**Background**

Schools, training rooms and home tutors share rooms that are cleared after each session. They need a free-standing whiteboard easel that one person can carry in, set up for children or adults, and put away behind a cupboard. It has a magnetic dry-erase face on both sides, so a lesson can go on without wiping the first face.

**Goals**

- Each face shows at least 500 × 750 mm of writing surface, in portrait.
- An A1 sheet (594 × 841 mm) hangs within the board's outline. A 50-sheet A1 pad (20 N) can hang too.
- The board turns over in its stand to bring the other face forward.
- Its top edge reaches at least 1,500 mm above the floor at any lean, and can be lowered by at least 600 mm in steps of 20 mm or less.
- It locks upright and leaning back up to 20°, in steps of 15° or less.
- Markers have a place on the board (5 N).
- It folds to at most 1,100 mm long and 150 mm deep.

**Constraints**

- Volume: 30,000 a year.
- Factory cost: at most €35, with magnets, eraser and one marker.
- Mass: at most 7 kg.
- Floor space in use: at most 800 mm wide and 700 mm deep.
- A person leaning on the top edge adds 50 N downward. The locked board must not slip.
- A writer pushes with 8 N at the top edge. The easel must not tip at any lean up to 20°, with nothing hung on it.
- Settings are made by hand, without tools. Locking takes no more than 3 N·m.
- Indoor use at 10 to 35 °C, on hard floors and carpet, with alcohol-based board cleaner.

**Design reasoning**

**What the stand has to carry**

The easel will weigh about 62 N. A person leaning on it adds 50 N, a pad 20 N and the tray 5 N, so the feet carry up to 137 N. Leaning back, nearly all of this can land on the rear feet. The 8 N push is small, but it acts at the top of a light object, so it governs tipping.

**A stand that the board can swing through**

A central column would block the turning board. Two side posts on T-feet leave it free, but the feet must be about 640 mm long for stability. They would have to come off or swivel to meet the 150 mm folded depth, which adds a joint at each post.

I choose two U-shaped legs that meet at a hub on each side, with the board hung between the hubs. The hub axis is 830 mm above the floor. The centred board reaches only 455 mm from it, so it turns right over. Fully raised, the axis lies 66 mm above the board's lower edge and the top edge stands at 1,674 mm.

Each tube lies 15 mm beside the hub axis, so the folded legs lie side by side and both legs are the same piece. A narrower U nested in a wider one would need two legs and two hub shapes, which the €35 does not favour.

**A steel face within 7 kg**

Magnets need steel on both faces. Two 0.3 mm galvanised skins weigh 2.4 kg together; 0.5 mm skins would add 1.6 kg and break the mass limit. Glued to a 12 mm polystyrene foam core, the thin skins make a stiff sandwich. Its second moment is 0.3 × 12.3² / 2 = 23 mm³ per mm of width, against 0.018 for one 0.6 mm sheet.

The outline is 614 × 910 mm, which takes an A1 sheet. The frame leaves 578 × 874 mm visible.

**One rail that is both frame and track**

Pins in holes would need 31 holes in each side rail for 600 mm at 20 mm pitch, and the user would have to match two pins. Gas struts would carry the weight but cost too much. I use a friction clamp that slides in a slot, so height has no steps.

All four rails are one 18 × 20 mm aluminium 6063 extrusion with 1.5 mm walls, so one die serves the frame. An inner channel covers the panel's sheared edge by 4.2 mm. An outer T-slot, 17 mm wide with a 9.2 mm mouth, takes the clamp. ABS corners enter the slots with tongues, and screws from behind hold them.

**The clamp, from the board outward**

An M8 bolt sits head-first in a nylon plate inside the slot. It passes through a shoe that straddles the rail, then through two hub halves, a spring, a washer and the knob. At 2 N·m the bolt pulls about 2 / (0.2 × 0.008) = 1,250 N. The lips are squeezed between plate and shoe, so this force does not pull the rail off the panel.

With two friction faces on each side and a coefficient of 0.15, the grip is 4 × 0.15 × 1,250 = 750 N. The board, pad, tray load and leaning person need 117 N.

Without a spring the board would drop as soon as the knobs were eased. A 17 N/mm spring, squeezed by 5.5 mm, still gives 61 N after 1.5 turns. The drag is then 61 N at a friction of 0.25, against a 42 N board.

**Holding the lean**

At 20° the top edge lies 289 mm behind the axis. The moment is 70 N × 0.289 m from person and pad, 5.6 N·m from the board and 6.3 N·m from the push. That makes 32 N·m, or 16 per hub. Plain friction at a 22 mm radius gives about 4 N·m, so it would slip.

The shoe therefore has 36 face teeth that engage the inner hub half by 1 mm and lock every 10°. Their flanks stand 40° from the axis, so they hold 1,250 / tan 40° × 0.0218 = 32 N·m per hub before friction helps. To change the lean, the user eases the knobs and the leg uprights spring outward as the teeth ride over.

**Legs and hubs**

The legs are 19 × 0.8 mm steel tube, splayed 21° each. With the whole load on one leg and no floor grip, the tube sees 69 N × 290 mm at the socket's mouth. Over a section modulus of 200 mm³ that is 100 MPa, against a yield of 235. A 1.2 mm wall would add about 0.77 kg for strength that is not needed.

Lugs on each hub half run in pockets of its mate and stop the legs open at 42° and shut at 0.5°, so no stay or chain is needed. With the whole load on one leg and no floor grip, the lugs see 69 N × 0.329 m = 23 N·m per hub, which is to be tested. Glass-filled nylon suits the hub halves, shoes, plates and knobs, which carry the clamp force. One hub mould makes all four halves.

**Paper, markers and magnets**

Two ABS clips slide on the top rail. Each has a prong for a pad and a sprung finger for loose sheets. The prong sits 25 mm below the board's top edge, so that a stiff pad punched 20 mm from its edge passes under the finger's arch. With the prong 8 mm higher, only a pad punched at about 12 mm would go on. The finger is estimated to press with 1 N. At a friction of 0.2 on each side of the paper, two clips hold 2 × 2 × 0.2 × 1 = 0.8 N, and an A1 sheet weighs 0.4 N. An extruded PVC tray, 295 mm long, is glued into two moulded caps on the bottom rail. Six ferrite magnets in caps and a magnetic eraser cling to the steel.

**Making 30,000 a year**

- Rails are extruded, sawn, drilled and anodised. One section serves, with only lengths and holes differing.
- Legs are mandrel-bent at a 70 mm radius, pierced and powder-coated. The holes stay clear of the bends.
- Most plastic pieces are injection-moulded with draft and even walls. Hub halves, corners and tray caps need side cores.
- Skins are sheared from coated coil. Core, felt and eraser backing are die-cut. Clamp springs are coiled.
- Screws, blind rivets, M8 × 55 bolts, washers, knob inserts, printed knob labels, rubber heels, magnet discs and the marker are bought.

**Order of assembly**

Glue the skins to the core, then fit the side rails and the top rail, which already carries its clips and corners. Rivet the hub halves to the legs, bring the legs together sideways and snap on the feet. Set the shoes against the hubs, then push the bolts, with their plates, through from inside.

The slots must still be open at the bottom, so the board now slides down over the plates. The bottom rail with its tray closes the frame. Springs, washers and the labelled knobs follow, then the accessories.

**Check against the brief**

The steeper tooth flanks, the height brake and the movable tray asked for below are not in the model that follows. They hold up its release.

- Writing surface: met, 578 × 874 mm.
- A1 sheet: size met, within 614 × 910 mm. The grip is not shown: it comes from 0.9 mm of bend in the ABS fingers, which creep reduces, so it must be measured after a pad has hung for weeks.
- 50-sheet pad: met, with holes up to about 20 mm from the edge.
- Turning over: met, with the board centred and the tray emptied. The tray serves the front face only. The clips have to be moved to the rail that is then on top, where they fit only beyond the tray's ends. The steeper flanks would undo this verdict: knobs eased far enough to turn the board also free its height, so it could slide down in mid-turn. A separate brake on the height must be worked out with them.
- Top edge: met, 1,597 mm at worst (turned over, leaning 20°).
- Height range: met, 750 mm. Turned over, the board reaches the floor before its stop, which leaves about 730 mm.
- Lean: locking in 10° steps is met, but changing the lean safely is missed. From about 20° the raised board overcomes the eased springs and can swing down on someone, even on its way to its centre. Steeper tooth flanks must hold it and its pad with the knobs eased (5.6 + 20 × 0.289 = 11.4 N·m); their angle has to be tested for holding and for riding over, since at a friction of 0.25 flanks within 14° of the axis bind. A new lean then takes at least 11.4 / 0.844 = 13.5 N at the raised top edge, which can tip the easel. The knobs have to be eased further for it, which frees the height too, so the user first lowers the board to its stop, where it hangs below the hubs.
- Folded size: met, about 995 mm long and under 130 mm deep.
- Markers: 5 N in the tray, to be tested. Missed with the board turned over, as the tray is then upside down at the top; it must be made to move to the lower rail.
- Floor space: met, 721 × 681 mm; about 690 mm deep with the board lowered and leaning 20°.
- Mass: met, 6.3 kg with a dense foam core, about 5.6 kg with a light one.
- Slip under 50 N: met by calculation, 750 N against 117 N.
- Tipping at 8 N: met by calculation upright and at 10°, not shown at 20°. The 21° splay sets the feet 337 mm out. With the light core, upright, it takes 55 N × 337 mm / 1,675 mm = 11 N. This falls to about 9.7 N at 10° and to (55 × 337 − 35 × 133) / 1,623 = 8.6 N at 20°. A 19° splay would set the feet only 305 mm out and tip at 7.5 N. The wider splay does push the floor bar further toward the writer's feet. Both weights are estimates and 8.6 N is only 7% above the limit, so a finished easel must be weighed and pushed at 20°. If it falls short, a 1.2 mm tube wall gives about 10 N at 6.4 kg.
- Locking torque: met, 2 N·m at each knob. With the 40° flanks, clicking the board to a new lean is estimated at 5.5 N·m, or about 7 N at the raised top edge; the steeper ones take more, as given under the lean.
- Cost: not costed. The single rail section, the shared leg and hub shapes and the lack of struts serve it, but the €35 stays open until pieces, tooling and assembly are priced.
- Indoor use: not yet shown. Alcohol can crack strained ABS, so the clips, corners and tray caps, and the skins' coat, need trials with the cleaner at 10 and 35 °C. The tipping push must be repeated on carpet.

One more weak spot: if friction in the slot falls to 0.15, the eased drag is 37 N and the board creeps. The user must then hold it while setting the height. With pad and tray load it weighs 67 N and slides down even at normal friction. The pad must therefore come off and the tray be emptied before the knobs are eased, and a label on each knob says so. The hand then holds at most 42 − 37 = 5 N, or 67 − 37 = 30 N if this is forgotten. With normal friction, pushing the board up against the 61 N drag lifts the stand, which weighs only about 20 N without the board. The user therefore sets a foot on a floor bar, or holds the board and eases the knobs further.

design.py (build123d, millimetres) builds the pieces and their assembly, and ends with product, the parts list, where each made piece names the folder of its shop programs. Its other words: bodies: what moves as one, the first standing still; joins: how the copies of a body hold; joints: a tree, each at 0 in the pose drawn; after: joints that move first; holds_by: the pair that keeps a setting, or hand, or load; loose: taken away before the rest moves; lifted: off the floor for this move; stops: copies that meet at the end of a range; springs: their two ends; order: each copy with the way it comes from, and how far; show: about six seconds of the product at work; set: formed after fitting; comes_out: pulls right out; bends: pressed aside as the other moves; limbs: a latch, tab or flap that bends as part of its piece; carries: the load of its use; yearly: how many are made in a year; spec: the ratings, loads, sizes and flows of such a product. Part 1 of 2:

FILE: design.py
"""Double-sided magnetic whiteboard easel on two folding U-legs."""

from math import cos, degrees, radians, sin, sqrt, tan

from build123d import *


DRAFT, FINE_DRAFT, BORE_DRAFT = 1, 0.75, 0.6
UP = (Align.CENTER, Align.CENTER, Align.MIN)
FROM_LEFT = (Align.MIN, Align.CENTER)

# Board
BOARD_W, BOARD_H = 614, 910
TILT = 10  # the board leans back
SKIN_T, CORE_T = 0.3, 12
PANEL_T = CORE_T + 2 * SKIN_T
RAIL_W, RAIL_T, RAIL_R = 18, 20, 3
RAIL_WALL, CORNER_WALL = 1.5, 4
TRACK_D, TRACK_W, TRACK_MOUTH = 10, RAIL_T - 2 * RAIL_WALL, 9.2  # T-slot for an M8 bolt
TRACK_MID = RAIL_WALL + TRACK_D / 2
CHANNEL_AT = TRACK_D + 2 * RAIL_WALL
PANEL_AT, PANEL_SLOT = CHANNEL_AT + 0.8, PANEL_T + 0.3  # a bead of elastic glue behind each lip holds the panel
PANEL_W, PANEL_H = BOARD_W - 2 * PANEL_AT, BOARD_H - 2 * PANEL_AT
CORNER_L, CORNER_R, CORNER_INNER_R, CORNER_PROUD = 30, 19, 5, 0.6
TONGUE_L, TONGUE_PLAY, TONGUE_SCREW_AT, TONGUE_POCKET, TONGUE_WEB, CORNER_ROOM_W = 18, 0.15, 11, 4.5, 3, 30
SIDE_RAIL_L, END_RAIL_L = BOARD_H - 2 * CORNER_L, BOARD_W - 2 * CORNER_L
SCREW_D, SCREW_L, SCREW_HEAD, SCREW_PILOT, SCREW_CLEAR = 3.5, 13, 6.6, 2.7, 3.9  # ST3.5 tapping screws

# Stand
AXIS_Z = 830
SPLAY, SHUT = 21, 0.5  # each leg from upright; the angle left between the folded legs
TUBE_D, BEND_R = 19, 70
TUBE_WALL, POWDER = 0.8, 0.06
LEG_OFFSET = 15  # each tube lies beside the hub's axis, so that the legs fold parallel
BAR_Z = 15
LEG_L = (AXIS_Z - BAR_Z + LEG_OFFSET * sin(radians(SPLAY))) / cos(radians(SPLAY))
UPRIGHT_L = LEG_L - BEND_R
BAR_Y = LEG_L * sin(radians(SPLAY)) + LEG_OFFSET * cos(radians(SPLAY))
FOOT_X, FOOT_L, FOOT_W, FOOT_WALL, FOOT_MOUTH = 222, 31, 22, 2.2, 17.4
PEG_D, PEG_NECK, PEG_BARB, PEG_H, PEG_HOLE = 3.8, 1.2, 5.2, 4.5, 4  # keeps a foot in its place on the floor bar

# Hubs and clamps
HUB_D, HUB_T = 54, 16
HUB_WALL, HUB_BOSS_D, HUB_RIB, LUG_H, HUB_GAP = 3, 18.5, 3, 6, 0.7
SOCKET_L, SOCKET_D, SOCKET_ROOT, SOCKET_OUTER_R, SOCKET_INNER_R = 71, 24.5, (23.5, 28), 11, 8
SOCKET_BORE, TUBE_SEAT, BEADS, BEAD_D, TUBE_PLAY, SPOT_D, SPOT_AT = 19.5, 29.5, 6, 3, 0.1, 8.5, 3.2
RIVET_D, RIVET_HEAD, RIVET_HOLE, RIVET_CLEAR, RIVET_AT = 4, 8, 4.3, 4.6, 48  # ISO 15979 blind rivets; the powder closes their holes to 4.18
BOLT_D, BOLT_PITCH, BOLT_L, BOLT_THREAD, BOLT_AF, BOLT_HEAD = 8, 1.25, 55, 22, 13, 5.3  # ISO 4014 M8 x 55
BOLT_BORE, WASHER_D, WASHER_BORE, WASHER_T = 8.5, 24, 8.4, 2  # ISO 7093 M8
INSERT_AF, INSERT_L, INSERT_WAIST, INSERT_GROOVE = 12, 13, 10.5, 2.5  # hexagonal M8 insert
TEETH, TOOTH_RADII, TOOTH_H, TOOTH_FLANK, TOOTH_GAP = 36, (18.5, 25), 1, 40, 0.2  # face teeth lock the tilt in steps of 10 degrees
WELL_D, WELL_DEPTH, SPIGOT_D, SPIGOT_L = 13, HUB_T - HUB_WALL, 12.6, 7  # a well takes the shoe's spigot in the inner half, the spring in the outer
SPRING_D, SPRING_WIRE, SPRING_COILS, SPRING_FREE = 12, 1.6, 3.5, 18.5
SHOE_D, SHOE_T, CHEEK_L, CHEEK_T, CHEEK_H, CHEEK_PLAY = 53, 4, 40, 4, 7, 0.2
KNOB_D, KNOB_H, KNOB_GAP, KNOB_COLLAR, KNOB_R = 56, 16, 0.8, 5, 4
FLUTES, FLUTE_R, FLUTE_DEPTH = 6, 20, 3.5
KNOB_WALL, KNOB_BOSS_D, KNOB_RIB, INSERT_AT = 2.5, 18, 1.5, WASHER_T - KNOB_GAP
LABEL_D, LABEL_T = 44, 0.3  # says to take off the pad and empty the tray before easing the knob
LEG_X = BOARD_W / 2 + SHOE_T + TOOTH_GAP + HUB_T
KNOB_X = LEG_X + HUB_T + KNOB_GAP
AXIS_AT = 66  # from the raised board's lower edge
TRAVEL = 750  # the lowered board stops 13 above the floor
PLATE_W, PLATE_T, PLATE_R, PLATE_FLOOR, PLATE_WALL, PAD_L, PAD_H, HEAD_PLAY = 16.4, 9, 3, 4, 2.2, 20, 0.5, 0.2
PLATE_NOSE, PLATE_TAIL = (at - CORNER_L - TONGUE_L for at in (AXIS_AT, BOARD_H - AXIS_AT - TRAVEL))  # each meets a corner's tongue

# Clips, tray and accessories
CLIP_X, CLIP_W, CLIP_L, CLIP_WALL = 118, 15, 32, 3.5
CLIP_PLAY, CLIP_BARB, CLIP_LEAD, CLIP_GRIP = 0.4, 0.8, 0.8, 0.3  # the saddle's back jaw springs on the rail, so that the finger's preload isn't lost in play
CLIP_REACH = (END_RAIL_L - SCREW_HEAD - CLIP_W) / 2 - TONGUE_SCREW_AT - CLIP_X  # outward, up to a corner screw's head
FINGER_RISE, FINGER_OUT, FINGER_KNEE, FINGER_L, FINGER_FLARE, FINGER_RADII = 4.5, 29, 44.5, 67, 5, (18, 14, 4, 3)
HEEL_AT, HEEL_D, HEEL_T, HEEL_PRESS = 59, 6, 3, 0.9  # a rubber pad, carried further in than the skin lets it sit, so that the finger presses
HEEL_Y = HEEL_PRESS - HEEL_T - PANEL_T / 2
PRONG_D, PRONG_L, PRONG_AT, PRONG_RISE = 5, 8, 25, 12  # carries a flip-chart pad by a hole of 6 or more, up to 20 from its edge
TRAY_L, TRAY_WALL, TRAY_FLOOR, TRAY_FLAT, TRAY_OUT, TRAY_RISE, TRAY_LIP = 295, 1.5, 9, 42, 75, 8.5, 3
TRAY_RADII = (2.8, 12, 3)
CAP_L, CAP_END, CAP_WALL, CAP_PLAY = 8, 2.5, 1.5, 0.15
UPSTAND, CAP_FOOT, CAP_BOSS_D, CAP_BOSS_L, TRAY_SCREW_AT, TRAY_SCREW_CLEAR, ACCESS_D = 6.5, 2, 8, 15, 7, 4.4, 7.5
UPSTAND_AT = RAIL_T / 2 + CAP_WALL + CAP_PLAY + TRAY_WALL / 2
DISC_D, DISC_T, DISC_PLAY = 25, 3, 0.4  # ferrite discs
MAGNET_D, MAGNET_RIM, MAGNET_SIDE, MAGNET_H, MAGNET_WALL = 28.5, 0.3, 5.5, 8.5, 1.6
MAGNETS, MAGNET_FIRST, MAGNET_PITCH, MAGNET_ANGLE = 6, (-160, -29), 41.5, 39.5
ERASER_L, ERASER_W, ERASER_H, ERASER_R, ERASER_WALL = 104, 54, 17, 7, 2
ERASER_AT, ERASER_ANGLE, GRIPS, GRIP_PITCH, GRIP_R, GRIP_DEPTH = (64, 159), 42.5, 5, 10, 12, 0.7
ERASER_RIB, FELT_T, FELT_INSET, BACKING_T, BACKING_PLAY = 1.1, 1.5, 0.5, 1.5, 0.3
ERASER_DISC_D, ERASER_DISC_T, ERASER_DISC_PITCH = 20, 2, 50  # neodymium discs, which cling through the felt
ERASER_CUP_D, BACKING_INSET = ERASER_DISC_D + DISC_PLAY + 2 * ERASER_RIB, ERASER_WALL + BACKING_PLAY
MARKER_X, MARKER_D, MARKER_CAP_L, MARKER_L, MARKER_PLUG_L = -35, 20, 34, 135, 6


def make_skin():
    with BuildPart() as skin:
        Box(PANEL_W, PANEL_H, SKIN_T, align=UP)
    return skin.part


def make_core():
    with BuildPart() as core:  # rigid polystyrene foam board (XPS)
        Box(PANEL_W, PANEL_H, CORE_T, align=UP)
    return core.part


def rail_section():
    """X runs from the rail's outer face toward the panel, Y toward the back."""
    with BuildSketch() as section:
        RectangleRounded(RAIL_W, RAIL_T, RAIL_R, align=FROM_LEFT)
        with Locations((RAIL_WALL, 0)):
            RectangleRounded(TRACK_D, TRACK_W, 0.5, align=FROM_LEFT, mode=Mode.SUBTRACT)
        Rectangle(TRACK_MID, TRACK_MOUTH, align=FROM_LEFT, mode=Mode.SUBTRACT)
        with Locations((CHANNEL_AT, 0)):  # channel for the panel
            RectangleRounded(RAIL_W - RAIL_WALL - CHANNEL_AT, TRACK_W, 1.5, align=FROM_LEFT, mode=Mode.SUBTRACT)
            Rectangle(RAIL_W, PANEL_SLOT, align=FROM_LEFT, mode=Mode.SUBTRACT)
        tips = [v for v in section.vertices() if abs(v.Y) < RAIL_T / 2 - RAIL_R - 0.1 and not RAIL_WALL + 1 < v.X < CHANNEL_AT + 1]
        fillet(tips, 0.3)
    return section.sketch


def rail_holes(length):
    return [(TRACK_MID, RAIL_T / 2, end * (length / 2 - TONGUE_SCREW_AT)) for end in (-1, 1)]


def rail(length):
    with BuildPart() as bar:
        extrude(rail_section(), length / 2, both=True)
        with Locations(*[Plane(at, z_dir=(0, 1, 0)) for at in rail_holes(length)]):
            Hole(SCREW_CLEAR / 2, 2 * RAIL_WALL)
    return bar.part


def make_side_rail():
    return rail(SIDE_RAIL_L)


def make_end_rail():
    return rail(END_RAIL_L)


def tray_screws():
    """Where the heads bear, on the inside of the track's front wall."""
    return [(TRAY_SCREW_AT, -TRACK_W / 2, end * (TRAY_L + CAP_BOSS_D) / 2) for end in (-1, 1)]


def make_tray_rail():
    """The lower end rail. The tray's screws go in from behind, through access holes."""
    with BuildPart() as bar:
        add(rail(END_RAIL_L))
        with Locations(*[Plane((x, RAIL_T / 2, z), z_dir=(0, 1, 0)) for x, _, z in tray_screws()]):
            CounterBoreHole(TRAY_SCREW_CLEAR / 2, ACCESS_D / 2, 2 * RAIL_WALL)
    return bar.part


def corner_room():
    """The hollow that takes the panel's corner, open along the diagonal between the tongues."""
    floor = CORNER_WALL - CORNER_PROUD
    with BuildPart() as room:
        with BuildSketch(Plane((0, 0, 0), x_dir=(-1, 1, 0), z_dir=(1, 1, 0))):
            Rectangle(CORNER_ROOM_W, PANEL_SLOT - 0.3)
        extrude(amount=120, taper=-FINE_DRAFT)
        with BuildSketch(), Locations((floor, floor)):
            RectangleRounded(200, 200, CORNER_R - CORNER_WALL, align=Align.MIN)
        extrude(amount=RAIL_T, both=True, mode=Mode.INTERSECT)
    return room.part


def make_corner():
    arm, width = CORNER_L + CORNER_PROUD, RAIL_W + 2 * CORNER_PROUD
    diagonal = Plane((0, 0, 0), z_dir=(1, -1, 0))
    with BuildPart() as corner:
        with BuildSketch() as elbow:
            with Locations((-CORNER_PROUD, -CORNER_PROUD)):
                Polygon((0, 0), (arm, 0), (arm, width), (width, width), (width, arm), (0, arm), align=None)
            on_diagonal = elbow.vertices().filter_by(lambda v: abs(v.X - v.Y) < 1).sort_by(Axis.X)
            fillet(on_diagonal[0], CORNER_R)
            fillet(elbow.vertices().sort_by_distance(on_diagonal[1].center())[0], CORNER_INNER_R)
        extrude(amount=RAIL_T / 2 + CORNER_PROUD, taper=FINE_DRAFT)
        fillet(corner.edges().group_by(Axis.Z)[-1].filter_by(lambda e: max(e.center().X, e.center().Y) < CORNER_L - 1), RAIL_R)
        with BuildPart(mode=Mode.PRIVATE) as tongue:
            with BuildSketch(), Locations((CORNER_L - 4, TRACK_MID)):
                RectangleRounded(TONGUE_L + 4, TRACK_D - 2 * TONGUE_PLAY, 2, align=FROM_LEFT)
            extrude(amount=TRACK_W / 2 - TONGUE_PLAY, taper=FINE_DRAFT)
            fillet(tongue.edges().group_by(Axis.Z)[-1], 0.6)
            with Locations((CORNER_L + TONGUE_SCREW_AT, TRACK_MID)):
                Cone(SCREW_PILOT / 2 - 0.05, SCREW_PILOT / 2 + 0.05, TRACK_W / 2, align=UP, mode=Mode.SUBTRACT)
            with BuildSketch(Plane.XY.offset(TONGUE_WEB / 2)):  # cored between root and screw
                with Locations((CORNER_L + (TONGUE_SCREW_AT - SCREW_PILOT / 2) / 2, TRACK_MID)):
                    RectangleRounded(TONGUE_POCKET, TONGUE_POCKET, 1.5)
            extrude(amount=TRACK_W / 2, taper=-FINE_DRAFT, mode=Mode.SUBTRACT)
        add(tongue.part)
        mirror(tongue.part, diagonal)
        mirror(about=Plane.XY)
        add(corner_room(), mode=Mode.SUBTRACT)
    return corner.part


def make_leg():
    with BuildPart() as leg:
        with BuildLine(Plane.XZ) as path:
            FilletPolyline((-LEG_X, -TUBE_SEAT), (-LEG_X, -LEG_L), (LEG_X, -LEG_L), (LEG_X, -TUBE_SEAT), radius=BEND_R)
        with BuildSketch(Plane((-LEG_X, 0, -TUBE_SEAT))):
            Circle(TUBE_D / 2)
            Circle(TUBE_D / 2 - TUBE_WALL, mode=Mode.SUBTRACT)
        sweep(path=path.wire())
        with Locations(*[Plane((x, TUBE_D / 2, -RIVET_AT), z_dir=(0, 1, 0)) for x in (-LEG_X, LEG_X)]):
            Hole(RIVET_HOLE / 2, 3 * TUBE_WALL)
        with Locations(*[Pos(x, 0, -LEG_L) * Rot(180 + SPLAY, 0, 0) * Pos(0, 0, TUBE_D / 2) for x in (-FOOT_X, FOOT_X)]):
            Hole(PEG_HOLE / 2, 3 * TUBE_WALL)
    return leg.part


def make_foot():
    with BuildPart() as foot:
        with BuildSketch() as section:
            Circle(TUBE_D / 2 + FOOT_WALL)
            toe = FOOT_W / 2
            Polygon((toe - 3, -BAR_Z), (toe, -BAR_Z), (toe - 4, -6), (toe - 7, -6), align=None)
            mirror(about=Plane.YZ)
            fillet(section.vertices().filter_by_position(Axis.Y, 1 - BAR_Z, -6), 1.2)
            Circle(TUBE_D / 2, mode=Mode.SUBTRACT)
            lip = sqrt(TUBE_D**2 - FOOT_MOUTH**2) / 2
            half = [(FOOT_MOUTH / 2, 0), (FOOT_MOUTH / 2, lip + 0.5), (FOOT_MOUTH / 2 + 0.8, lip + 2), (TUBE_D, lip + 2), (TUBE_D, TUBE_D)]  # mouth with a lead-in
            Polygon(*half, *[(-x, y) for x, y in reversed(half)], align=None, mode=Mode.SUBTRACT)
        extrude(amount=FOOT_L / 2, taper=FINE_DRAFT)
        mirror(about=Plane.XY)
        with BuildSketch(), Locations((0, -TUBE_D / 2)):  # barbed peg
            Polygon((0, -1), (PEG_D / 2, -1), (PEG_D / 2, PEG_NECK), (PEG_BARB / 2, PEG_NECK), (PEG_D / 3, PEG_H), (0, PEG_H), align=None)
        revolve(axis=Axis.Y)
    return foot.part


def socket_bore():
    """The tube's seat in a hub half, cored on up to the drum."""
    with BuildPart() as bore:
        with Locations(Plane.XZ), Locations((LEG_OFFSET, 0)):
            Cone(*[SOCKET_BORE / 2 + (along - TUBE_SEAT) * tan(radians(BORE_DRAFT)) for along in (0, 2 * SOCKET_L)], 2 * SOCKET_L, align=UP)
            with PolarLocations((TUBE_D + 2 * POWDER + TUBE_PLAY + BEAD_D) / 2, BEADS):  # beads centre the coated tube
                add(rod(BEAD_D, SOCKET_L - 2, 1), mode=Mode.SUBTRACT)
        Cylinder(HUB_D / 2, HUB_T, align=UP, mode=Mode.SUBTRACT)
        with Locations((0, 0, -HUB_T)):
            Cylinder(HUB_D / 2 + HUB_GAP + 2, HUB_T, align=UP, mode=Mode.SUBTRACT)
        Box(2 * (LEG_OFFSET - 7), 2 * TUBE_SEAT, SOCKET_D, mode=Mode.SUBTRACT)  # ledge that the tube's end bears on
    return bore.part


def socket_pin():
    """The rivet's hole and spot face, in the side of the socket that faces the other leg."""
    with BuildPart() as pin:
        with BuildSketch(Plane.YZ.offset(SPOT_AT)), Locations((-RIVET_AT, 0)):
            Circle(SPOT_D / 2)
        extrude(amount=-2 * HUB_D)
        with BuildSketch(Plane.YZ.offset(SPOT_AT)), Locations((-RIVET_AT, 0)):
            Circle(RIVET_CLEAR / 2)
        extrude(amount=TUBE_D / 2)
    return pin.part


def tooth(clear=0):
    """A face tooth on the shoe's back, along X; with clear, its pocket in a hub half. Only the flanks bear."""
    ends = TOOTH_RADII[0] - clear, TOOTH_RADII[1] + clear
    side = [(r, r * tan(radians(90 / TEETH)) + (TOOTH_GAP + TOOTH_H / 2) * tan(radians(TOOTH_FLANK))) for r in ends]
    with BuildPart() as wedge:
        with BuildSketch():
            Polygon(*[(r, -half) for r, half in side], *reversed(side), align=None)
        extrude(amount=TOOTH_GAP + TOOTH_H + clear, taper=TOOTH_FLANK)
    return wedge.part


def make_hub_half():
    """Z is the hub's axis, and the mate lies against z = 0. The leg runs toward -Y."""
    lug_at, stop_at = 270 - SPLAY, 270 + SPLAY - SHUT
    with BuildPart() as hub:
        for along, depth, width in ((0, *SOCKET_ROOT), (SOCKET_L, SOCKET_D, SOCKET_D)):
            with BuildSketch(Plane.XZ.offset(along)) as section:
                with Locations((LEG_OFFSET, 0)):
                    Trapezoid(depth, width / 2, 90 - DRAFT, align=(Align.CENTER, Align.MIN))
                inner, outer = section.vertices().group_by(Axis.Y)[-1].sort_by(Axis.X)
                fillet(outer, SOCKET_OUTER_R)
                fillet(section.vertices().sort_by_distance(inner.center())[0], SOCKET_INNER_R)
        loft()
        mirror(about=Plane.XY)
        with BuildSketch():  # room for the mate's drum
            Circle(HUB_D / 2 + HUB_GAP)
            Rectangle(2 * HUB_D, SOCKET_D)
        extrude(amount=-HUB_T, taper=-DRAFT, mode=Mode.SUBTRACT)
        with BuildSketch():
            Circle(HUB_D / 2)
        extrude(amount=HUB_T, taper=DRAFT)
        fillet(hub.edges().group_by(Axis.Z)[-1], 0.8)
        with BuildSketch() as pockets:  # pockets between ribs
            Circle(HUB_D / 2 - HUB_WALL)
            Circle(HUB_BOSS_D / 2, mode=Mode.SUBTRACT)
            for angle, beside in ((lug_at, -0.5), (stop_at, 1.5), (0, 0)):
                with PolarLocations(0, 2, angle), Locations((0, beside * HUB_RIB)):
                    Rectangle(HUB_D, HUB_RIB, align=FROM_LEFT, mode=Mode.SUBTRACT)
            fillet(pockets.vertices(), 0.8)
        extrude(amount=HUB_T - HUB_WALL, taper=FINE_DRAFT, mode=Mode.SUBTRACT)
        with BuildSketch():  # two lugs run in the mate's pockets and stop the legs, open and shut
            with PolarLocations(0, 2, lug_at), Locations((HUB_BOSS_D / 2 + 1, -HUB_RIB / 2)):
                Rectangle((HUB_D - HUB_BOSS_D) / 2 - HUB_WALL - 2, HUB_RIB, align=FROM_LEFT)
        extrude(amount=-LUG_H, taper=FINE_DRAFT)
        with BuildSketch(Plane.XY.offset(HUB_T)):
            Circle(WELL_D / 2)
        extrude(amount=-WELL_DEPTH, taper=BORE_DRAFT, mode=Mode.SUBTRACT)
        Hole(BOLT_BORE / 2)
        with Locations((0, 0, HUB_T + TOOTH_GAP)), PolarLocations(0, TEETH, lug_at):  # one pocket lies plumb when the legs are spread
            add(Rot(180, 0, 0) * tooth(TOOTH_GAP), mode=Mode.SUBTRACT)
        add([socket_bore(), socket_pin()], mode=Mode.SUBTRACT)
    return hub.part


def make_shoe():
    with BuildPart() as shoe:
        with BuildSketch():
            Circle(SHOE_D / 2)
        extrude(amount=SHOE_T, taper=DRAFT)
        with BuildSketch(), GridLocations(0, RAIL_T + 2 * CHEEK_PLAY + CHEEK_T, 1, 2):
            RectangleRounded(CHEEK_L, CHEEK_T, 1)
        extrude(amount=-CHEEK_H, taper=FINE_DRAFT)
        with Locations((0, 0, SHOE_T)), PolarLocations(0, TEETH):
            add(tooth())
        with Locations((0, 0, SHOE_T)):  # spigot
            Cone(SPIGOT_D / 2, SPIGOT_D / 2 - SPIGOT_L * tan(radians(BORE_DRAFT)), SPIGOT_L, align=UP)
        chamfer(shoe.edges().sort_by(Axis.Z)[-1], 0.5)
        Cone(BOLT_BORE / 2 + 0.15, BOLT_BORE / 2 - 0.05, SHOE_T + SPIGOT_L, align=UP, mode=Mode.SUBTRACT)
    return shoe.part

def make_clamp_plate():
    """Runs in the track with its tail up, along X, and holds the bolt's head. A pad round the bolt bears on the lips."""
    with BuildPart() as plate:
        with BuildSketch():
            RectangleRounded(PAD_L, TRACK_W - 1.2, PLATE_R)
        extrude(amount=-PAD_H)
        with BuildSketch(Plane.XY.offset(-PAD_H)) as outline, Locations((-PLATE_NOSE, 0)):
            RectangleRounded(PLATE_NOSE + PLATE_TAIL, PLATE_W, PLATE_R, align=FROM_LEFT)
        extrude(amount=PAD_H - PLATE_T, taper=FINE_DRAFT)
        with BuildSketch(Plane.XY.offset(-PAD_H - PLATE_WALL)):
            offset(outline.sketch_local, -PLATE_WALL)
            Rectangle(BOLT_AF + 2.6 * PLATE_WALL, PLATE_W, mode=Mode.SUBTRACT)
        extrude(amount=-PLATE_T, taper=-FINE_DRAFT, mode=Mode.SUBTRACT)
        with BuildSketch(Plane.XY.offset(-PLATE_FLOOR)):
            RegularPolygon((BOLT_AF + HEAD_PLAY) / 2, 6, major_radius=False)
        extrude(amount=-PLATE_T, taper=-BORE_DRAFT, mode=Mode.SUBTRACT)
        Cone(BOLT_BORE / 2 + 0.05, BOLT_BORE / 2 - 0.05, 2 * PLATE_FLOOR, mode=Mode.SUBTRACT)
    return plate.part


def make_clamp_spring():
    with BuildPart() as spring:
        Cylinder(SPRING_D / 2, WELL_DEPTH, align=UP)
        Hole(SPRING_D / 2 - SPRING_WIRE)
    return spring.part


def make_clamp_bolt():
    with BuildPart() as bolt:
        with BuildSketch():
            RegularPolygon(BOLT_AF / 2, 6, major_radius=False)
        extrude(amount=BOLT_HEAD)
        with BuildSketch():
            Circle(BOLT_D / 2)
        extrude(amount=-BOLT_L)
        chamfer(bolt.edges().sort_by(Axis.Z)[0], 0.6)
    return bolt.part

def make_knob():
    flute_at, roof = KNOB_D / 2 + FLUTE_R - FLUTE_DEPTH, KNOB_H - KNOB_WALL
    with BuildPart() as knob:
        with BuildSketch():
            Circle(KNOB_D / 2)
        extrude(amount=KNOB_H, taper=DRAFT)
        fillet(knob.edges().sort_by(Axis.Z)[-1], KNOB_R)
        with Locations((0, 0, KNOB_COLLAR)), PolarLocations(flute_at, FLUTES):
            Cone(FLUTE_R, FLUTE_R + KNOB_H * tan(radians(DRAFT)), KNOB_H, align=UP, mode=Mode.SUBTRACT)
        with BuildSketch():  # hollow, with ribs and a boss for the insert
            Circle(KNOB_D / 2 - KNOB_WALL)
        extrude(amount=KNOB_COLLAR - KNOB_WALL, taper=DRAFT, mode=Mode.SUBTRACT)
        with BuildSketch(Plane.XY.offset(KNOB_COLLAR - KNOB_WALL)):
            Circle(KNOB_D / 2 - KNOB_WALL - 0.3)
            with PolarLocations(flute_at, FLUTES):
                Circle(FLUTE_R + KNOB_WALL, mode=Mode.SUBTRACT)
        extrude(amount=KNOB_H - KNOB_COLLAR, taper=DRAFT, mode=Mode.SUBTRACT)
        with BuildSketch(Plane.XY.offset(roof)), PolarLocations(0, FLUTES):
            Rectangle(KNOB_D / 2 - FLUTE_DEPTH - KNOB_WALL / 2, KNOB_RIB, align=FROM_LEFT)
        extrude(amount=KNOB_COLLAR - roof, taper=FINE_DRAFT)
        with BuildSketch(Plane.XY.offset(roof)):
            Circle(KNOB_BOSS_D / 2)
        extrude(amount=INSERT_AT - roof, taper=FINE_DRAFT)
        with Locations((0, 0, INSERT_AT)):
            add(insert_body(), mode=Mode.SUBTRACT)
    return knob.part


def insert_body():
    with BuildPart() as body:
        with BuildSketch():
            RegularPolygon(INSERT_AF / 2, 6, major_radius=False)
        extrude(amount=INSERT_L)
        with BuildSketch(Plane.XY.offset(INSERT_L / 2)):  # the knob's plastic keys into this groove
            Circle(INSERT_AF)
            Circle(INSERT_WAIST / 2, mode=Mode.SUBTRACT)
        extrude(amount=INSERT_GROOVE / 2, both=True, mode=Mode.SUBTRACT)
    return body.part


def make_knob_insert():
    with BuildPart() as insert:
        add(insert_body())
        Hole(BOLT_D / 2)  # M8
    return insert.part


def make_knob_label():
    with BuildPart() as label:
        Cylinder(LABEL_D / 2, LABEL_T, align=UP)
    return label.part


def make_paper_clip():
    """A saddle that snaps over the top rail, a prong for a pad, and a finger that arches over both and presses toward the skin."""
    side, heel, flat = RAIL_T / 2, HEEL_Y - CLIP_WALL / 2, HEEL_D / 2 + 2.5
    jaw, barb = RAIL_W - 1.6, [(RAIL_W - 0.6, side - CLIP_BARB), (RAIL_W, side - CLIP_BARB), (CLIP_L + 1, side + 1)]  # with a lead-in
    with BuildPart() as clip:
        with BuildSketch() as saddle:
            with Locations((-CLIP_WALL, 0)):
                RectangleRounded(CLIP_L + CLIP_WALL, RAIL_T + 2 * CLIP_WALL, CLIP_WALL / 2, align=FROM_LEFT)
            Polygon(*[(x, -y) for x, y in [(0, side), (jaw, side), *barb]],
                    *reversed(barb), (jaw, side - CLIP_GRIP), (0, side + CLIP_PLAY), align=None, mode=Mode.SUBTRACT)
            fillet(saddle.vertices().filter_by_position(Axis.X, -1, 1), CLIP_WALL / 2)
        extrude(amount=CLIP_W / 2, taper=FINE_DRAFT)
        with BuildSketch():
            with BuildLine(mode=Mode.PRIVATE) as line:
                FilletPolyline((-CLIP_WALL / 2, side + CLIP_WALL / 2), (-FINGER_RISE, -FINGER_OUT), (FINGER_KNEE, -FINGER_OUT),
                               (HEEL_AT - flat, heel), (HEEL_AT + flat, heel), (FINGER_L, heel - FINGER_FLARE), radius=FINGER_RADII)
            SlotArc(line.wire(), CLIP_WALL)
        extrude(amount=CLIP_W / 2, dir=(0, 0, 1), taper=FINE_DRAFT)
        chamfer(clip.edges().group_by(Axis.Z)[-1].sort_by_distance((jaw / 2, side, CLIP_W / 2))[0], CLIP_LEAD)  # leads the saddle onto the rail's end
        mirror(about=Plane.XY)
        with Locations(Pos(PRONG_AT, 1.5 - side - CLIP_WALL) * Rot(90, -PRONG_RISE, 0)):
            add(rod(PRONG_D, PRONG_L + 1.5, 0.8))
    return clip.part


def make_clip_heel():
    with BuildPart() as heel:
        with BuildSketch():
            Circle(HEEL_D / 2)
        extrude(amount=-HEEL_T, taper=12)
    return heel.part


def shelf(width=TRAY_WALL):
    """The tray's section: an upstand at the rail, a floor, a slope and a front lip."""
    slope = TRAY_FLOOR + TRAY_RISE
    with BuildSketch() as section:
        with BuildLine(mode=Mode.PRIVATE) as line:
            FilletPolyline((TRAY_FLOOR + UPSTAND, -UPSTAND_AT), (TRAY_FLOOR, -UPSTAND_AT), (TRAY_FLOOR, -TRAY_FLAT),
                           (slope, -TRAY_OUT), (slope + TRAY_LIP, -TRAY_OUT), radius=TRAY_RADII)
        SlotArc(line.wire(), width)
    return section.sketch


def make_tray():
    with BuildPart() as tray:
        extrude(shelf(), TRAY_L / 2, both=True)
    return tray.part


def cap_pilot():
    """The cored hole for a tray screw."""
    with BuildPart() as pilot:
        with BuildSketch(Plane.XZ.offset(RAIL_T / 2)), Locations((TRAY_SCREW_AT, -CAP_BOSS_D / 2)):
            Circle(SCREW_PILOT / 2 + 0.1)
        extrude(amount=SCREW_L, taper=BORE_DRAFT)
        extrude(pilot.faces().sort_by(Axis.Y)[-1], 2 * RAIL_T)
    return pilot.part


def make_right_tray_cap():
    """A sleeve for the tray's end, on a bracket wall with a boss that is screwed to the rail's front."""
    slot, front, wall_top = TRAY_WALL + 2 * CAP_PLAY, -RAIL_T / 2, TRAY_FLOOR + UPSTAND
    with BuildPart() as cap:
        sleeve = shelf(slot + 2 * CAP_WALL)
        extrude(sleeve, CAP_L - CAP_END, dir=(0, 0, 1), taper=FINE_DRAFT)
        extrude(shelf(slot), CAP_L - CAP_END, dir=(0, 0, 1), taper=-FINE_DRAFT, mode=Mode.SUBTRACT)
        with BuildSketch():  # low end wall
            add(sleeve)
            Polygon((CAP_FOOT, front), (CAP_FOOT, front - CAP_BOSS_L), (TRAY_FLOOR, -TRAY_FLAT), (wall_top, 7 - TRAY_OUT), (wall_top, front), align=None)
        extrude(amount=-CAP_END)
        with BuildSketch(Plane.XZ.offset(-front)), Locations((TRAY_SCREW_AT, 0)):  # boss
            Trapezoid(CAP_BOSS_D, CAP_BOSS_D, 90 - DRAFT, rotation=180, align=(Align.CENTER, Align.MIN))
        extrude(amount=CAP_BOSS_L)
        fillet(cap.edges().filter_by(Axis.Y).group_by(Axis.Z)[0], 3)
        add(cap_pilot(), mode=Mode.SUBTRACT)
    return cap.part


def make_left_tray_cap():
    return mirror(make_right_tray_cap(), Plane.XY)


def make_magnet_cap():
    r, seat = MAGNET_D / 2, (DISC_D + DISC_PLAY) / 2
    with BuildPart() as cap:
        with BuildSketch(Plane.XZ) as profile:
            with BuildLine():
                Polyline((r - 0.2, MAGNET_SIDE), (r, MAGNET_RIM), (seat, MAGNET_RIM), (seat, DISC_T), (seat - 1.2, DISC_T), (seat - 1.3, MAGNET_SIDE - 0.8))
                TangentArc((0, MAGNET_H), (r - 0.2, MAGNET_SIDE), tangent=(1, 0))
                TangentArc((0, MAGNET_H - MAGNET_WALL), (seat - 1.3, MAGNET_SIDE - 0.8), tangent=(1, 0))
                Line((0, MAGNET_H), (0, MAGNET_H - MAGNET_WALL))
            make_face()
            fillet(profile.vertices().sort_by(Axis.X)[-2], 3)
        revolve(axis=Axis.Z)
    return cap.part


def backing_outline(grow=0):
    inset = BACKING_INSET - grow
    with BuildSketch() as outline:
        RectangleRounded(ERASER_L - 2 * inset, ERASER_W - 2 * inset, ERASER_R - inset)
        with GridLocations(ERASER_DISC_PITCH, 0, 2, 1):
            Circle(ERASER_CUP_D / 2 + BACKING_PLAY - grow, mode=Mode.SUBTRACT)
    return outline.sketch


def make_eraser_backing():
    with BuildPart() as backing:  # closes the shell behind the felt
        extrude(backing_outline(), BACKING_T)
    return backing.part


def make_eraser_shell():
    roof, seat = ERASER_H - ERASER_WALL, (ERASER_DISC_D + DISC_PLAY) / 2
    with BuildPart() as shell:
        with BuildSketch():
            RectangleRounded(ERASER_L, ERASER_W, ERASER_R)
        extrude(amount=ERASER_H, taper=DRAFT)
        fillet(shell.edges().group_by(Axis.Z)[-1], 3)
        with GridLocations(GRIP_PITCH, ERASER_W + 2 * (GRIP_R - GRIP_DEPTH), GRIPS, 2):
            Cone(GRIP_R, GRIP_R + ERASER_H * tan(radians(DRAFT)), ERASER_H, align=UP, mode=Mode.SUBTRACT)
        with BuildSketch():  # ribs carry the backing, and a cup for each disc
            RectangleRounded(ERASER_L - 2 * ERASER_WALL, ERASER_W - 2 * ERASER_WALL, ERASER_R - ERASER_WALL)
            with GridLocations(ERASER_DISC_PITCH, 0, 2, 1):
                Circle(ERASER_CUP_D / 2, mode=Mode.SUBTRACT)
                Circle(seat)
                Rectangle(ERASER_RIB, ERASER_W, mode=Mode.SUBTRACT)
            Rectangle(ERASER_L, ERASER_RIB, mode=Mode.SUBTRACT)
        extrude(amount=roof, taper=FINE_DRAFT, mode=Mode.SUBTRACT)
        extrude(backing_outline(BACKING_PLAY), BACKING_T, mode=Mode.SUBTRACT)
        with GridLocations(ERASER_DISC_PITCH, 0, 2, 1):
            Cone(seat + 0.06, seat, ERASER_DISC_T, align=UP, mode=Mode.SUBTRACT)
    return shell.part


def make_eraser_felt():
    with BuildPart() as felt:
        with BuildSketch():
            RectangleRounded(ERASER_L - 2 * FELT_INSET, ERASER_W - 2 * FELT_INSET, ERASER_R - FELT_INSET)
        extrude(amount=FELT_T)
    return felt.part


def rod(diameter, length, edge):
    with BuildPart() as part:
        Cylinder(diameter / 2, length, align=UP)
        chamfer(part.edges().filter_by(GeomType.CIRCLE), edge)
    return part.part


def make_magnet_disc():
    return rod(DISC_D, DISC_T, 0.2)


def make_eraser_disc():
    return rod(ERASER_DISC_D, ERASER_DISC_T, 0.2)


def make_marker_cap():
    return rod(MARKER_D, MARKER_CAP_L, 1)


def make_marker_barrel():
    return rod(MARKER_D, MARKER_L - MARKER_CAP_L, 0.6)


def make_marker_plug():
    return rod(MARKER_D - 4, MARKER_PLUG_L, 0.8)


def make_washer():
    with BuildPart() as washer:
        Cylinder(WASHER_D / 2, WASHER_T, align=UP)
        Hole(WASHER_BORE / 2)
    return washer.part


def make_screw():
    with BuildPart() as screw:
        with BuildSketch(Plane.XZ):
            r = SCREW_D / 2
            Polygon((0, -SCREW_L), (0.35, -SCREW_L), (r, 2.8 - SCREW_L), (r, 0), (SCREW_HEAD / 2, 0), (SCREW_HEAD / 2, 1.7), (2.25, 2.9), (0, 2.9), align=None)
        revolve(axis=Axis.Z)
        with BuildSketch(Plane.XY.offset(2.9)), PolarLocations(0, 2, 0, 180):
            Rectangle(3.6, 0.8)
        extrude(amount=-1.6, mode=Mode.SUBTRACT)
    return screw.part


def make_rivet():
    """As set, with its bulb behind the tube's wall."""
    r, grip = RIVET_D / 2, LEG_OFFSET - TUBE_D / 2 + TUBE_WALL - SPOT_AT + 0.25
    with BuildPart() as rivet:
        with BuildSketch(Plane.XZ):
            Polygon((0, -grip - 3), (r, -grip - 3), (r + 0.8, -grip - 1.5), (r + 0.8, -grip - 0.25), (r, -grip), (r, 0),
                    (RIVET_HEAD / 2, 0), (RIVET_HEAD / 2, 0.4), (r, 1.3), (r / 2, 1.3), (r / 2, -1), (0, -1), align=None)
        revolve(axis=Axis.Z)
    return rivet.part


if __name__ == "__main__":
    pivot = Pos(0, 0, AXIS_Z) * Rot(-TILT, 0, 0)
    board = pivot * Pos(0, 0, BOARD_H / 2 - AXIS_AT)
    face = board * Rot(90, 0, 0)  # Z toward the writer
    surface = face * Pos(0, 0, PANEL_T / 2)
    sides = [board * Rot(0, a, 0) * Pos(-BOARD_W / 2, 0, 0) for a in (0, 180)]
    bottom, top = [board * Rot(0, a, 0) * Pos(-BOARD_H / 2, 0, 0) for a in (-90, 90)]
    corners = [face * Pos(x * BOARD_W / 2, y * BOARD_H / 2) * Rot(0, 0, 90 * k) for k, (x, y) in enumerate([(-1, -1), (1, -1), (1, 1), (-1, 1)])]
    rails = [(bottom, END_RAIL_L), (top, END_RAIL_L), *[(side, SIDE_RAIL_L) for side in sides]]
    outward = [pivot * Plane((0, 0, 0), x_dir=(0, 0, 1), z_dir=(x, 0, 0)).location for x in (-1, 1)]  # Z along the hubs' axis, left and right; X up the rail
    legs = [Pos(0, 0, AXIS_Z) * Rot(0, 0, a) * Rot(-SPLAY, 0, 0) for a in (0, 180)]
    hubs = [leg * Plane((x, 0, 0), x_dir=(0, -1, 0), z_dir=(-1, 0, 0)).location for leg in legs for x in (-LEG_X, LEG_X)]
    feet = [Plane((x, y, BAR_Z), x_dir=(0, 1, 0), z_dir=(1, 0, 0)).location for y in (-BAR_Y, BAR_Y) for x in (-FOOT_X, FOOT_X)]
    magnets = [surface * Pos(*MAGNET_FIRST) * Rot(0, 0, MAGNET_ANGLE) * Pos(k * MAGNET_PITCH, 0) for k in range(MAGNETS)]
    eraser = surface * Pos(*ERASER_AT) * Rot(0, 0, ERASER_ANGLE)
    lying = (TRAY_WALL + MARKER_D) / 2  # the marker rolls back against the tray's upstand
    marker = bottom * Pos(TRAY_FLOOR + lying, -UPSTAND_AT - sqrt(lying**2 - (lying - UPSTAND) ** 2), -MARKER_X) * Rot(180, 0, 0)

    skin, side_rail, corner, screw = make_skin(), make_side_rail(), make_corner(), make_screw()
    tube, foot, hub, shoe, plate = make_leg(), make_foot(), make_hub_half(), make_shoe(), make_clamp_plate()
    knob, bolt, washer, clip, cap, disc = make_knob(), make_clamp_bolt(), make_washer(), make_paper_clip(), make_magnet_cap(), make_magnet_disc()
    rivet, spring, insert, heel, eraser_disc = make_rivet(), make_clamp_spring(), make_knob_insert(), make_clip_heel(), make_eraser_disc()
    label = make_knob_label()
    assembly = Compound(children=[
        *[leg * Pos(0, -LEG_OFFSET, 0) * tube for leg in legs],  # Leg
        *[place * hub for place in hubs],  # Hub half
        *[place * Pos(SPOT_AT, -RIVET_AT, 0) * Rot(0, -90, 0) * rivet for place in hubs],  # Leg rivet
        *[place * foot for place in feet],  # Foot
        *[place * Pos(0, 0, BOARD_W / 2) * shoe for place in outward],  # Shoe
        *[place * Pos(0, 0, BOARD_W / 2 - RAIL_WALL) * plate for place in outward],  # Clamp plate
        *[place * Pos(0, 0, BOARD_W / 2 - RAIL_WALL - PLATE_FLOOR) * Rot(180, 0, 0) * bolt for place in outward],  # Clamp bolt
        *[place * Pos(0, 0, LEG_X + HUB_T - WELL_DEPTH) * spring for place in outward],  # Clamp spring
        *[place * Pos(0, 0, LEG_X + HUB_T) * washer for place in outward],  # Washer
        *[place * Pos(0, 0, KNOB_X) * knob for place in outward],  # Knob
        *[place * Pos(0, 0, KNOB_X + INSERT_AT) * insert for place in outward],  # Knob insert
        *[place * Pos(0, 0, KNOB_X + KNOB_H) * label for place in outward],  # Knob label
        face * Pos(0, 0, -CORE_T / 2) * make_core(),  # Core-1
        *[face * Rot(0, a, 0) * Pos(0, 0, CORE_T / 2) * skin for a in (0, 180)],  # Skin
        *[place * side_rail for place in sides],  # Side rail
        top * make_end_rail(),  # End rail-1
        bottom * make_tray_rail(),  # Tray rail-1
        *[place * corner for place in corners],  # Corner
        *[place * Pos(at) * Rot(-90, 0, 0) * screw for place, length in rails for at in rail_holes(length)],  # Corner screw
        *[top * Pos(0, 0, x) * clip for x in (-CLIP_X, CLIP_X)],  # Paper clip
        *[top * Pos(HEEL_AT, HEEL_Y, x) * Rot(90, 0, 0) * heel for x in (-CLIP_X, CLIP_X)],  # Clip heel
        bottom * make_tray(),  # Tray-1
        bottom * Pos(0, 0, TRAY_L / 2) * make_left_tray_cap(),  # Left tray cap-1
        bottom * Pos(0, 0, -TRAY_L / 2) * make_right_tray_cap(),  # Right tray cap-1
        *[bottom * Pos(at) * Rot(-90, 0, 0) * screw for at in tray_screws()],  # Tray screw
        *[place * cap for place in magnets],  # Magnet cap
        *[place * disc for place in magnets],  # Magnet disc
        eraser * make_eraser_felt(),  # Eraser felt-1
        eraser * Pos(0, 0, FELT_T) * make_eraser_backing(),  # Eraser backing-1
        eraser * Pos(0, 0, FELT_T) * make_eraser_shell(),  # Eraser shell-1
        *[eraser * Pos(x * ERASER_DISC_PITCH / 2, 0, FELT_T) * eraser_disc for x in (-1, 1)],  # Eraser disc
        marker * make_marker_cap(),  # Marker cap-1
        marker * Pos(0, 0, MARKER_CAP_L) * make_marker_barrel(),  # Marker barrel-1
        marker * Pos(0, 0, MARKER_L) * make_marker_plug(),  # Marker plug-1
    ])


def copies(name, *numbers):
    return [f"{name}-{n}" for n in numbers]


def made(name, material, finish, **more):
    return {name: {"folder": name.lower().replace(" ", "_"), "material": material, "finish": finish, **more}}


def put(what, way, travel):
    return {"put": what, "from": way, "travel": travel}


def leg_group(n):
    """Leg 1 is the front one, leg 2 the rear one."""
    side, ends = (-1, 1)[n - 1], (2 * n - 1, 2 * n)
    s, c = sin(radians(SPLAY)), cos(radians(SPLAY))
    return {"group": f"leg {n}", "steps": [
        {"put": [f"Leg-{n}"]},
        put(copies("Hub half", *ends), [0, -side * s, c], 50),
        put(copies("Leg rivet", *ends), [0, -side * c, -s], 15)]}


def upright(name, n, x):
    """One side of leg n, which springs outward from its lower bend with its hub half: off the shoe's teeth, and at most by its spigot's length."""
    side, s, c = (-1, 1)[n - 1], sin(radians(SPLAY)), cos(radians(SPLAY))
    middle, k, most = -side * x * LEG_X, 2 * n - (side == x), round(degrees(SPIGOT_L / UPRIGHT_L), 1)
    mate = {other: most for other, place in UPRIGHTS.items() if place == (3 - n, x) and side != x}  # an inner half pushes the outer one ahead of it
    return {"name": name, "of": f"Leg-{n}", "box": [[middle - TUBE_D, -TUBE_D, -UPRIGHT_L], [middle + TUBE_D, TUBE_D, 0]],
            "at": [x * LEG_X, side * (BAR_Y - BEND_R * s), BAR_Z + BEND_R * c], "axis": [0, x * c, x * side * s],
            "range": [0, most - SPRUNG if mate else most], "after": {**dict.fromkeys(LOOSE, 2520), **mate}, "with": [f"Hub half-{k}", f"Leg rivet-{k}"]}


LEFT, RIGHT, AXIS = [-1, 0, 0], [1, 0, 0], [0, 0, AXIS_Z]
ALONG = [0, sin(radians(TILT)), cos(radians(TILT))]  # up the board
BACK = [0, ALONG[2], -ALONG[1]]
DOWN, FRONT = [-v for v in ALONG], [-v for v in BACK]
LOOSE = {"left knob": 540, "right knob": 540}
# To tilt or fold, the teeth ride over each other: the legs' uprights spring outward, and the hubs with them
UPRIGHTS = {"front left upright": (1, -1), "rear right upright": (2, 1), "rear left upright": (2, -1), "front right upright": (1, 1)}
SPRUNG = round(degrees((TOOTH_H + 0.4) / UPRIGHT_L), 2)
UNLOCKED = {**LOOSE, **{name: SPRUNG for name in UPRIGHTS}}
RAILS = ["Side rail-1", "Side rail-2", "End rail-1", "Tray rail-1"]
EACH_MAGNET = range(1, MAGNETS + 1)

MARKER = ["Marker barrel-1", "Marker cap-1", "Marker plug-1"]
BLACK, GREY, RED = "#1c1c1e plastic", "#3a3a3e plastic", "#e2554c plastic"

product = {
    "name": "Double-sided whiteboard easel on folding U-legs",
    "yearly": 30000,

    "pieces": {
        **made("Leg", "mild steel S235", "black paint"),
        **made("Hub half", "PA6-GF30", "#35363a plastic"),
        **made("Foot", "TPE", BLACK),
        **made("Shoe", "PA6-GF30", BLACK),
        **made("Clamp plate", "PA6-GF30", BLACK),
        **made("Clamp spring", "spring steel", "blackened steel"),
        **made("Knob", "PA6-GF30", BLACK),
        **made("Core", "foam", "white"),
        **made("Skin", "galvanised steel DX51D", "white paint"),  # the coil gets its primer and baked dry-erase coat before it is sheared
        **made("Side rail", "aluminium 6063-T6", "black anodised"),
        **made("End rail", "aluminium 6063-T6", "black anodised"),
        **made("Tray rail", "aluminium 6063-T6", "black anodised"),
        **made("Corner", "ABS", BLACK),
        **made("Paper clip", "ABS", "#2c2d30 plastic"),
        **made("Tray", "PVC", "#9a9a9c plastic"),
        **made("Left tray cap", "ABS", GREY),
        **made("Right tray cap", "ABS", GREY),
        **made("Magnet cap", "ABS", "#0dc99c plastic"),
        **made("Eraser shell", "ABS", "#68a2e8 plastic"),
        **made("Eraser backing", "ABS", "white plastic"),
        **made("Eraser felt", "felt", "dark grey felt"),
        "Leg rivet": {"bought": "blind rivet ISO 15979 4 x 8", "material": "steel", "finish": "zinc steel", "grams": 1, "set": True},
        "Corner screw": {"bought": "TAPPING 3.5x13"},
        "Tray screw": {"bought": "TAPPING 3.5x13"},
        "Washer": {"bought": "large washer ISO 7093 M8", "material": "steel", "finish": "zinc steel", "grams": 6},
        "Knob insert": {"bought": "hexagonal mould-in insert M8 x 13", "material": "brass", "finish": "brass", "grams": 8,
                        "threads": [{"male": False, "d": BOLT_D, "pitch": BOLT_PITCH, "from": [0, 0, 0], "to": [0, 0, INSERT_L]}]},
        "Knob label": {"bought": "printed self-adhesive label, 44 across", "material": "PVC", "finish": "white plastic", "grams": 0.6},
        "Clip heel": {"bought": "FOOT 6x3"},
        "Clamp bolt": {"bought": "hexagon bolt ISO 4014 M8 x 55, 8.8", "material": "steel", "finish": "zinc steel", "grams": 27,
                       "threads": [{"male": True, "d": BOLT_D, "pitch": BOLT_PITCH, "from": [0, 0, BOLT_THREAD - BOLT_L], "to": [0, 0, -BOLT_L]}]},
        "Magnet disc": {"bought": "ferrite disc magnet 25 x 3", "material": "ferrite", "finish": "dark grey", "grams": 7},
        "Eraser disc": {"bought": "MAGNET 20x2"},
        **{name: {"bought": "dry-erase marker, red", "material": "PP", "finish": finish, "grams": grams}
           for name, finish, grams in (("Marker barrel", "white plastic", 13), ("Marker cap", RED, 3), ("Marker plug", RED, 1))},
    },
    "bodies": {
        "front leg": ["Leg-1", *copies("Hub half", 1, 2), *copies("Leg rivet", 1, 2), *copies("Foot", 1, 2)],
        "rear leg": ["Leg-2", *copies("Hub half", 3, 4), *copies("Leg rivet", 3, 4), *copies("Foot", 3, 4)],
        # Each side's shoe, plate and bolt turn with their rail
        "shoes": [*copies("Shoe", 1, 2), *copies("Clamp plate", 1, 2), *copies("Clamp bolt", 1, 2)],
        # The springs keep the washers against the knobs
        "left knob": ["Knob-1", "Knob insert-1", "Knob label-1", "Washer-1"],
        "right knob": ["Knob-2", "Knob insert-2", "Knob label-2", "Washer-2"],
        # Magnets and marker come off by hand, and a marker's cap pulls off
        "board": ["Core-1", *copies("Skin", 1, 2), *RAILS, *copies("Corner", 1, 2, 3, 4), *copies("Corner screw", *range(1, 9)),
                  "Tray-1", "Left tray cap-1", "Right tray cap-1", *copies("Tray screw", 1, 2),
                  *copies("Magnet cap", *EACH_MAGNET), *copies("Magnet disc", *EACH_MAGNET), *MARKER],
        "left clip": ["Paper clip-1", "Clip heel-1"],
        "right clip": ["Paper clip-2", "Clip heel-2"],
        "eraser": ["Eraser felt-1", "Eraser backing-1", "Eraser shell-1", *copies("Eraser disc", 1, 2)],
    },
    "joins": [
        *[[f"Foot-{n}", f"Leg-{(n + 1) // 2}", "snap"] for n in (1, 2, 3, 4)],
        *[[f"Leg rivet-{n}", f"Leg-{(n + 1) // 2}", "stake"] for n in (1, 2, 3, 4)],  # set from one side by pulling the mandrel
        *[[f"Knob-{n}", f"Knob insert-{n}", "overmould"] for n in (1, 2)],
        *[[f"Knob label-{n}", f"Knob-{n}", "glue"] for n in (1, 2)],
        *[[f"Clip heel-{n}", f"Paper clip-{n}", "glue"] for n in (1, 2)],
        *[[f"Skin-{n}", name, "glue"] for n in (1, 2) for name in ("Core-1", *RAILS)],
        *[[f"{side} tray cap-1", "Tray-1", "glue"] for side in ("Left", "Right")],
        *[[f"Magnet cap-{n}", f"Magnet disc-{n}", "glue"] for n in EACH_MAGNET],
        *[[f"Magnet disc-{n}", "Skin-1", "magnet"] for n in EACH_MAGNET],
        *[[name, "Eraser shell-1", "glue"] for name in ("Eraser backing-1", *copies("Eraser disc", 1, 2))],
        ["Eraser felt-1", "Eraser backing-1", "glue"],
        ["Marker barrel-1", "Tray-1", "rests"],
    ],
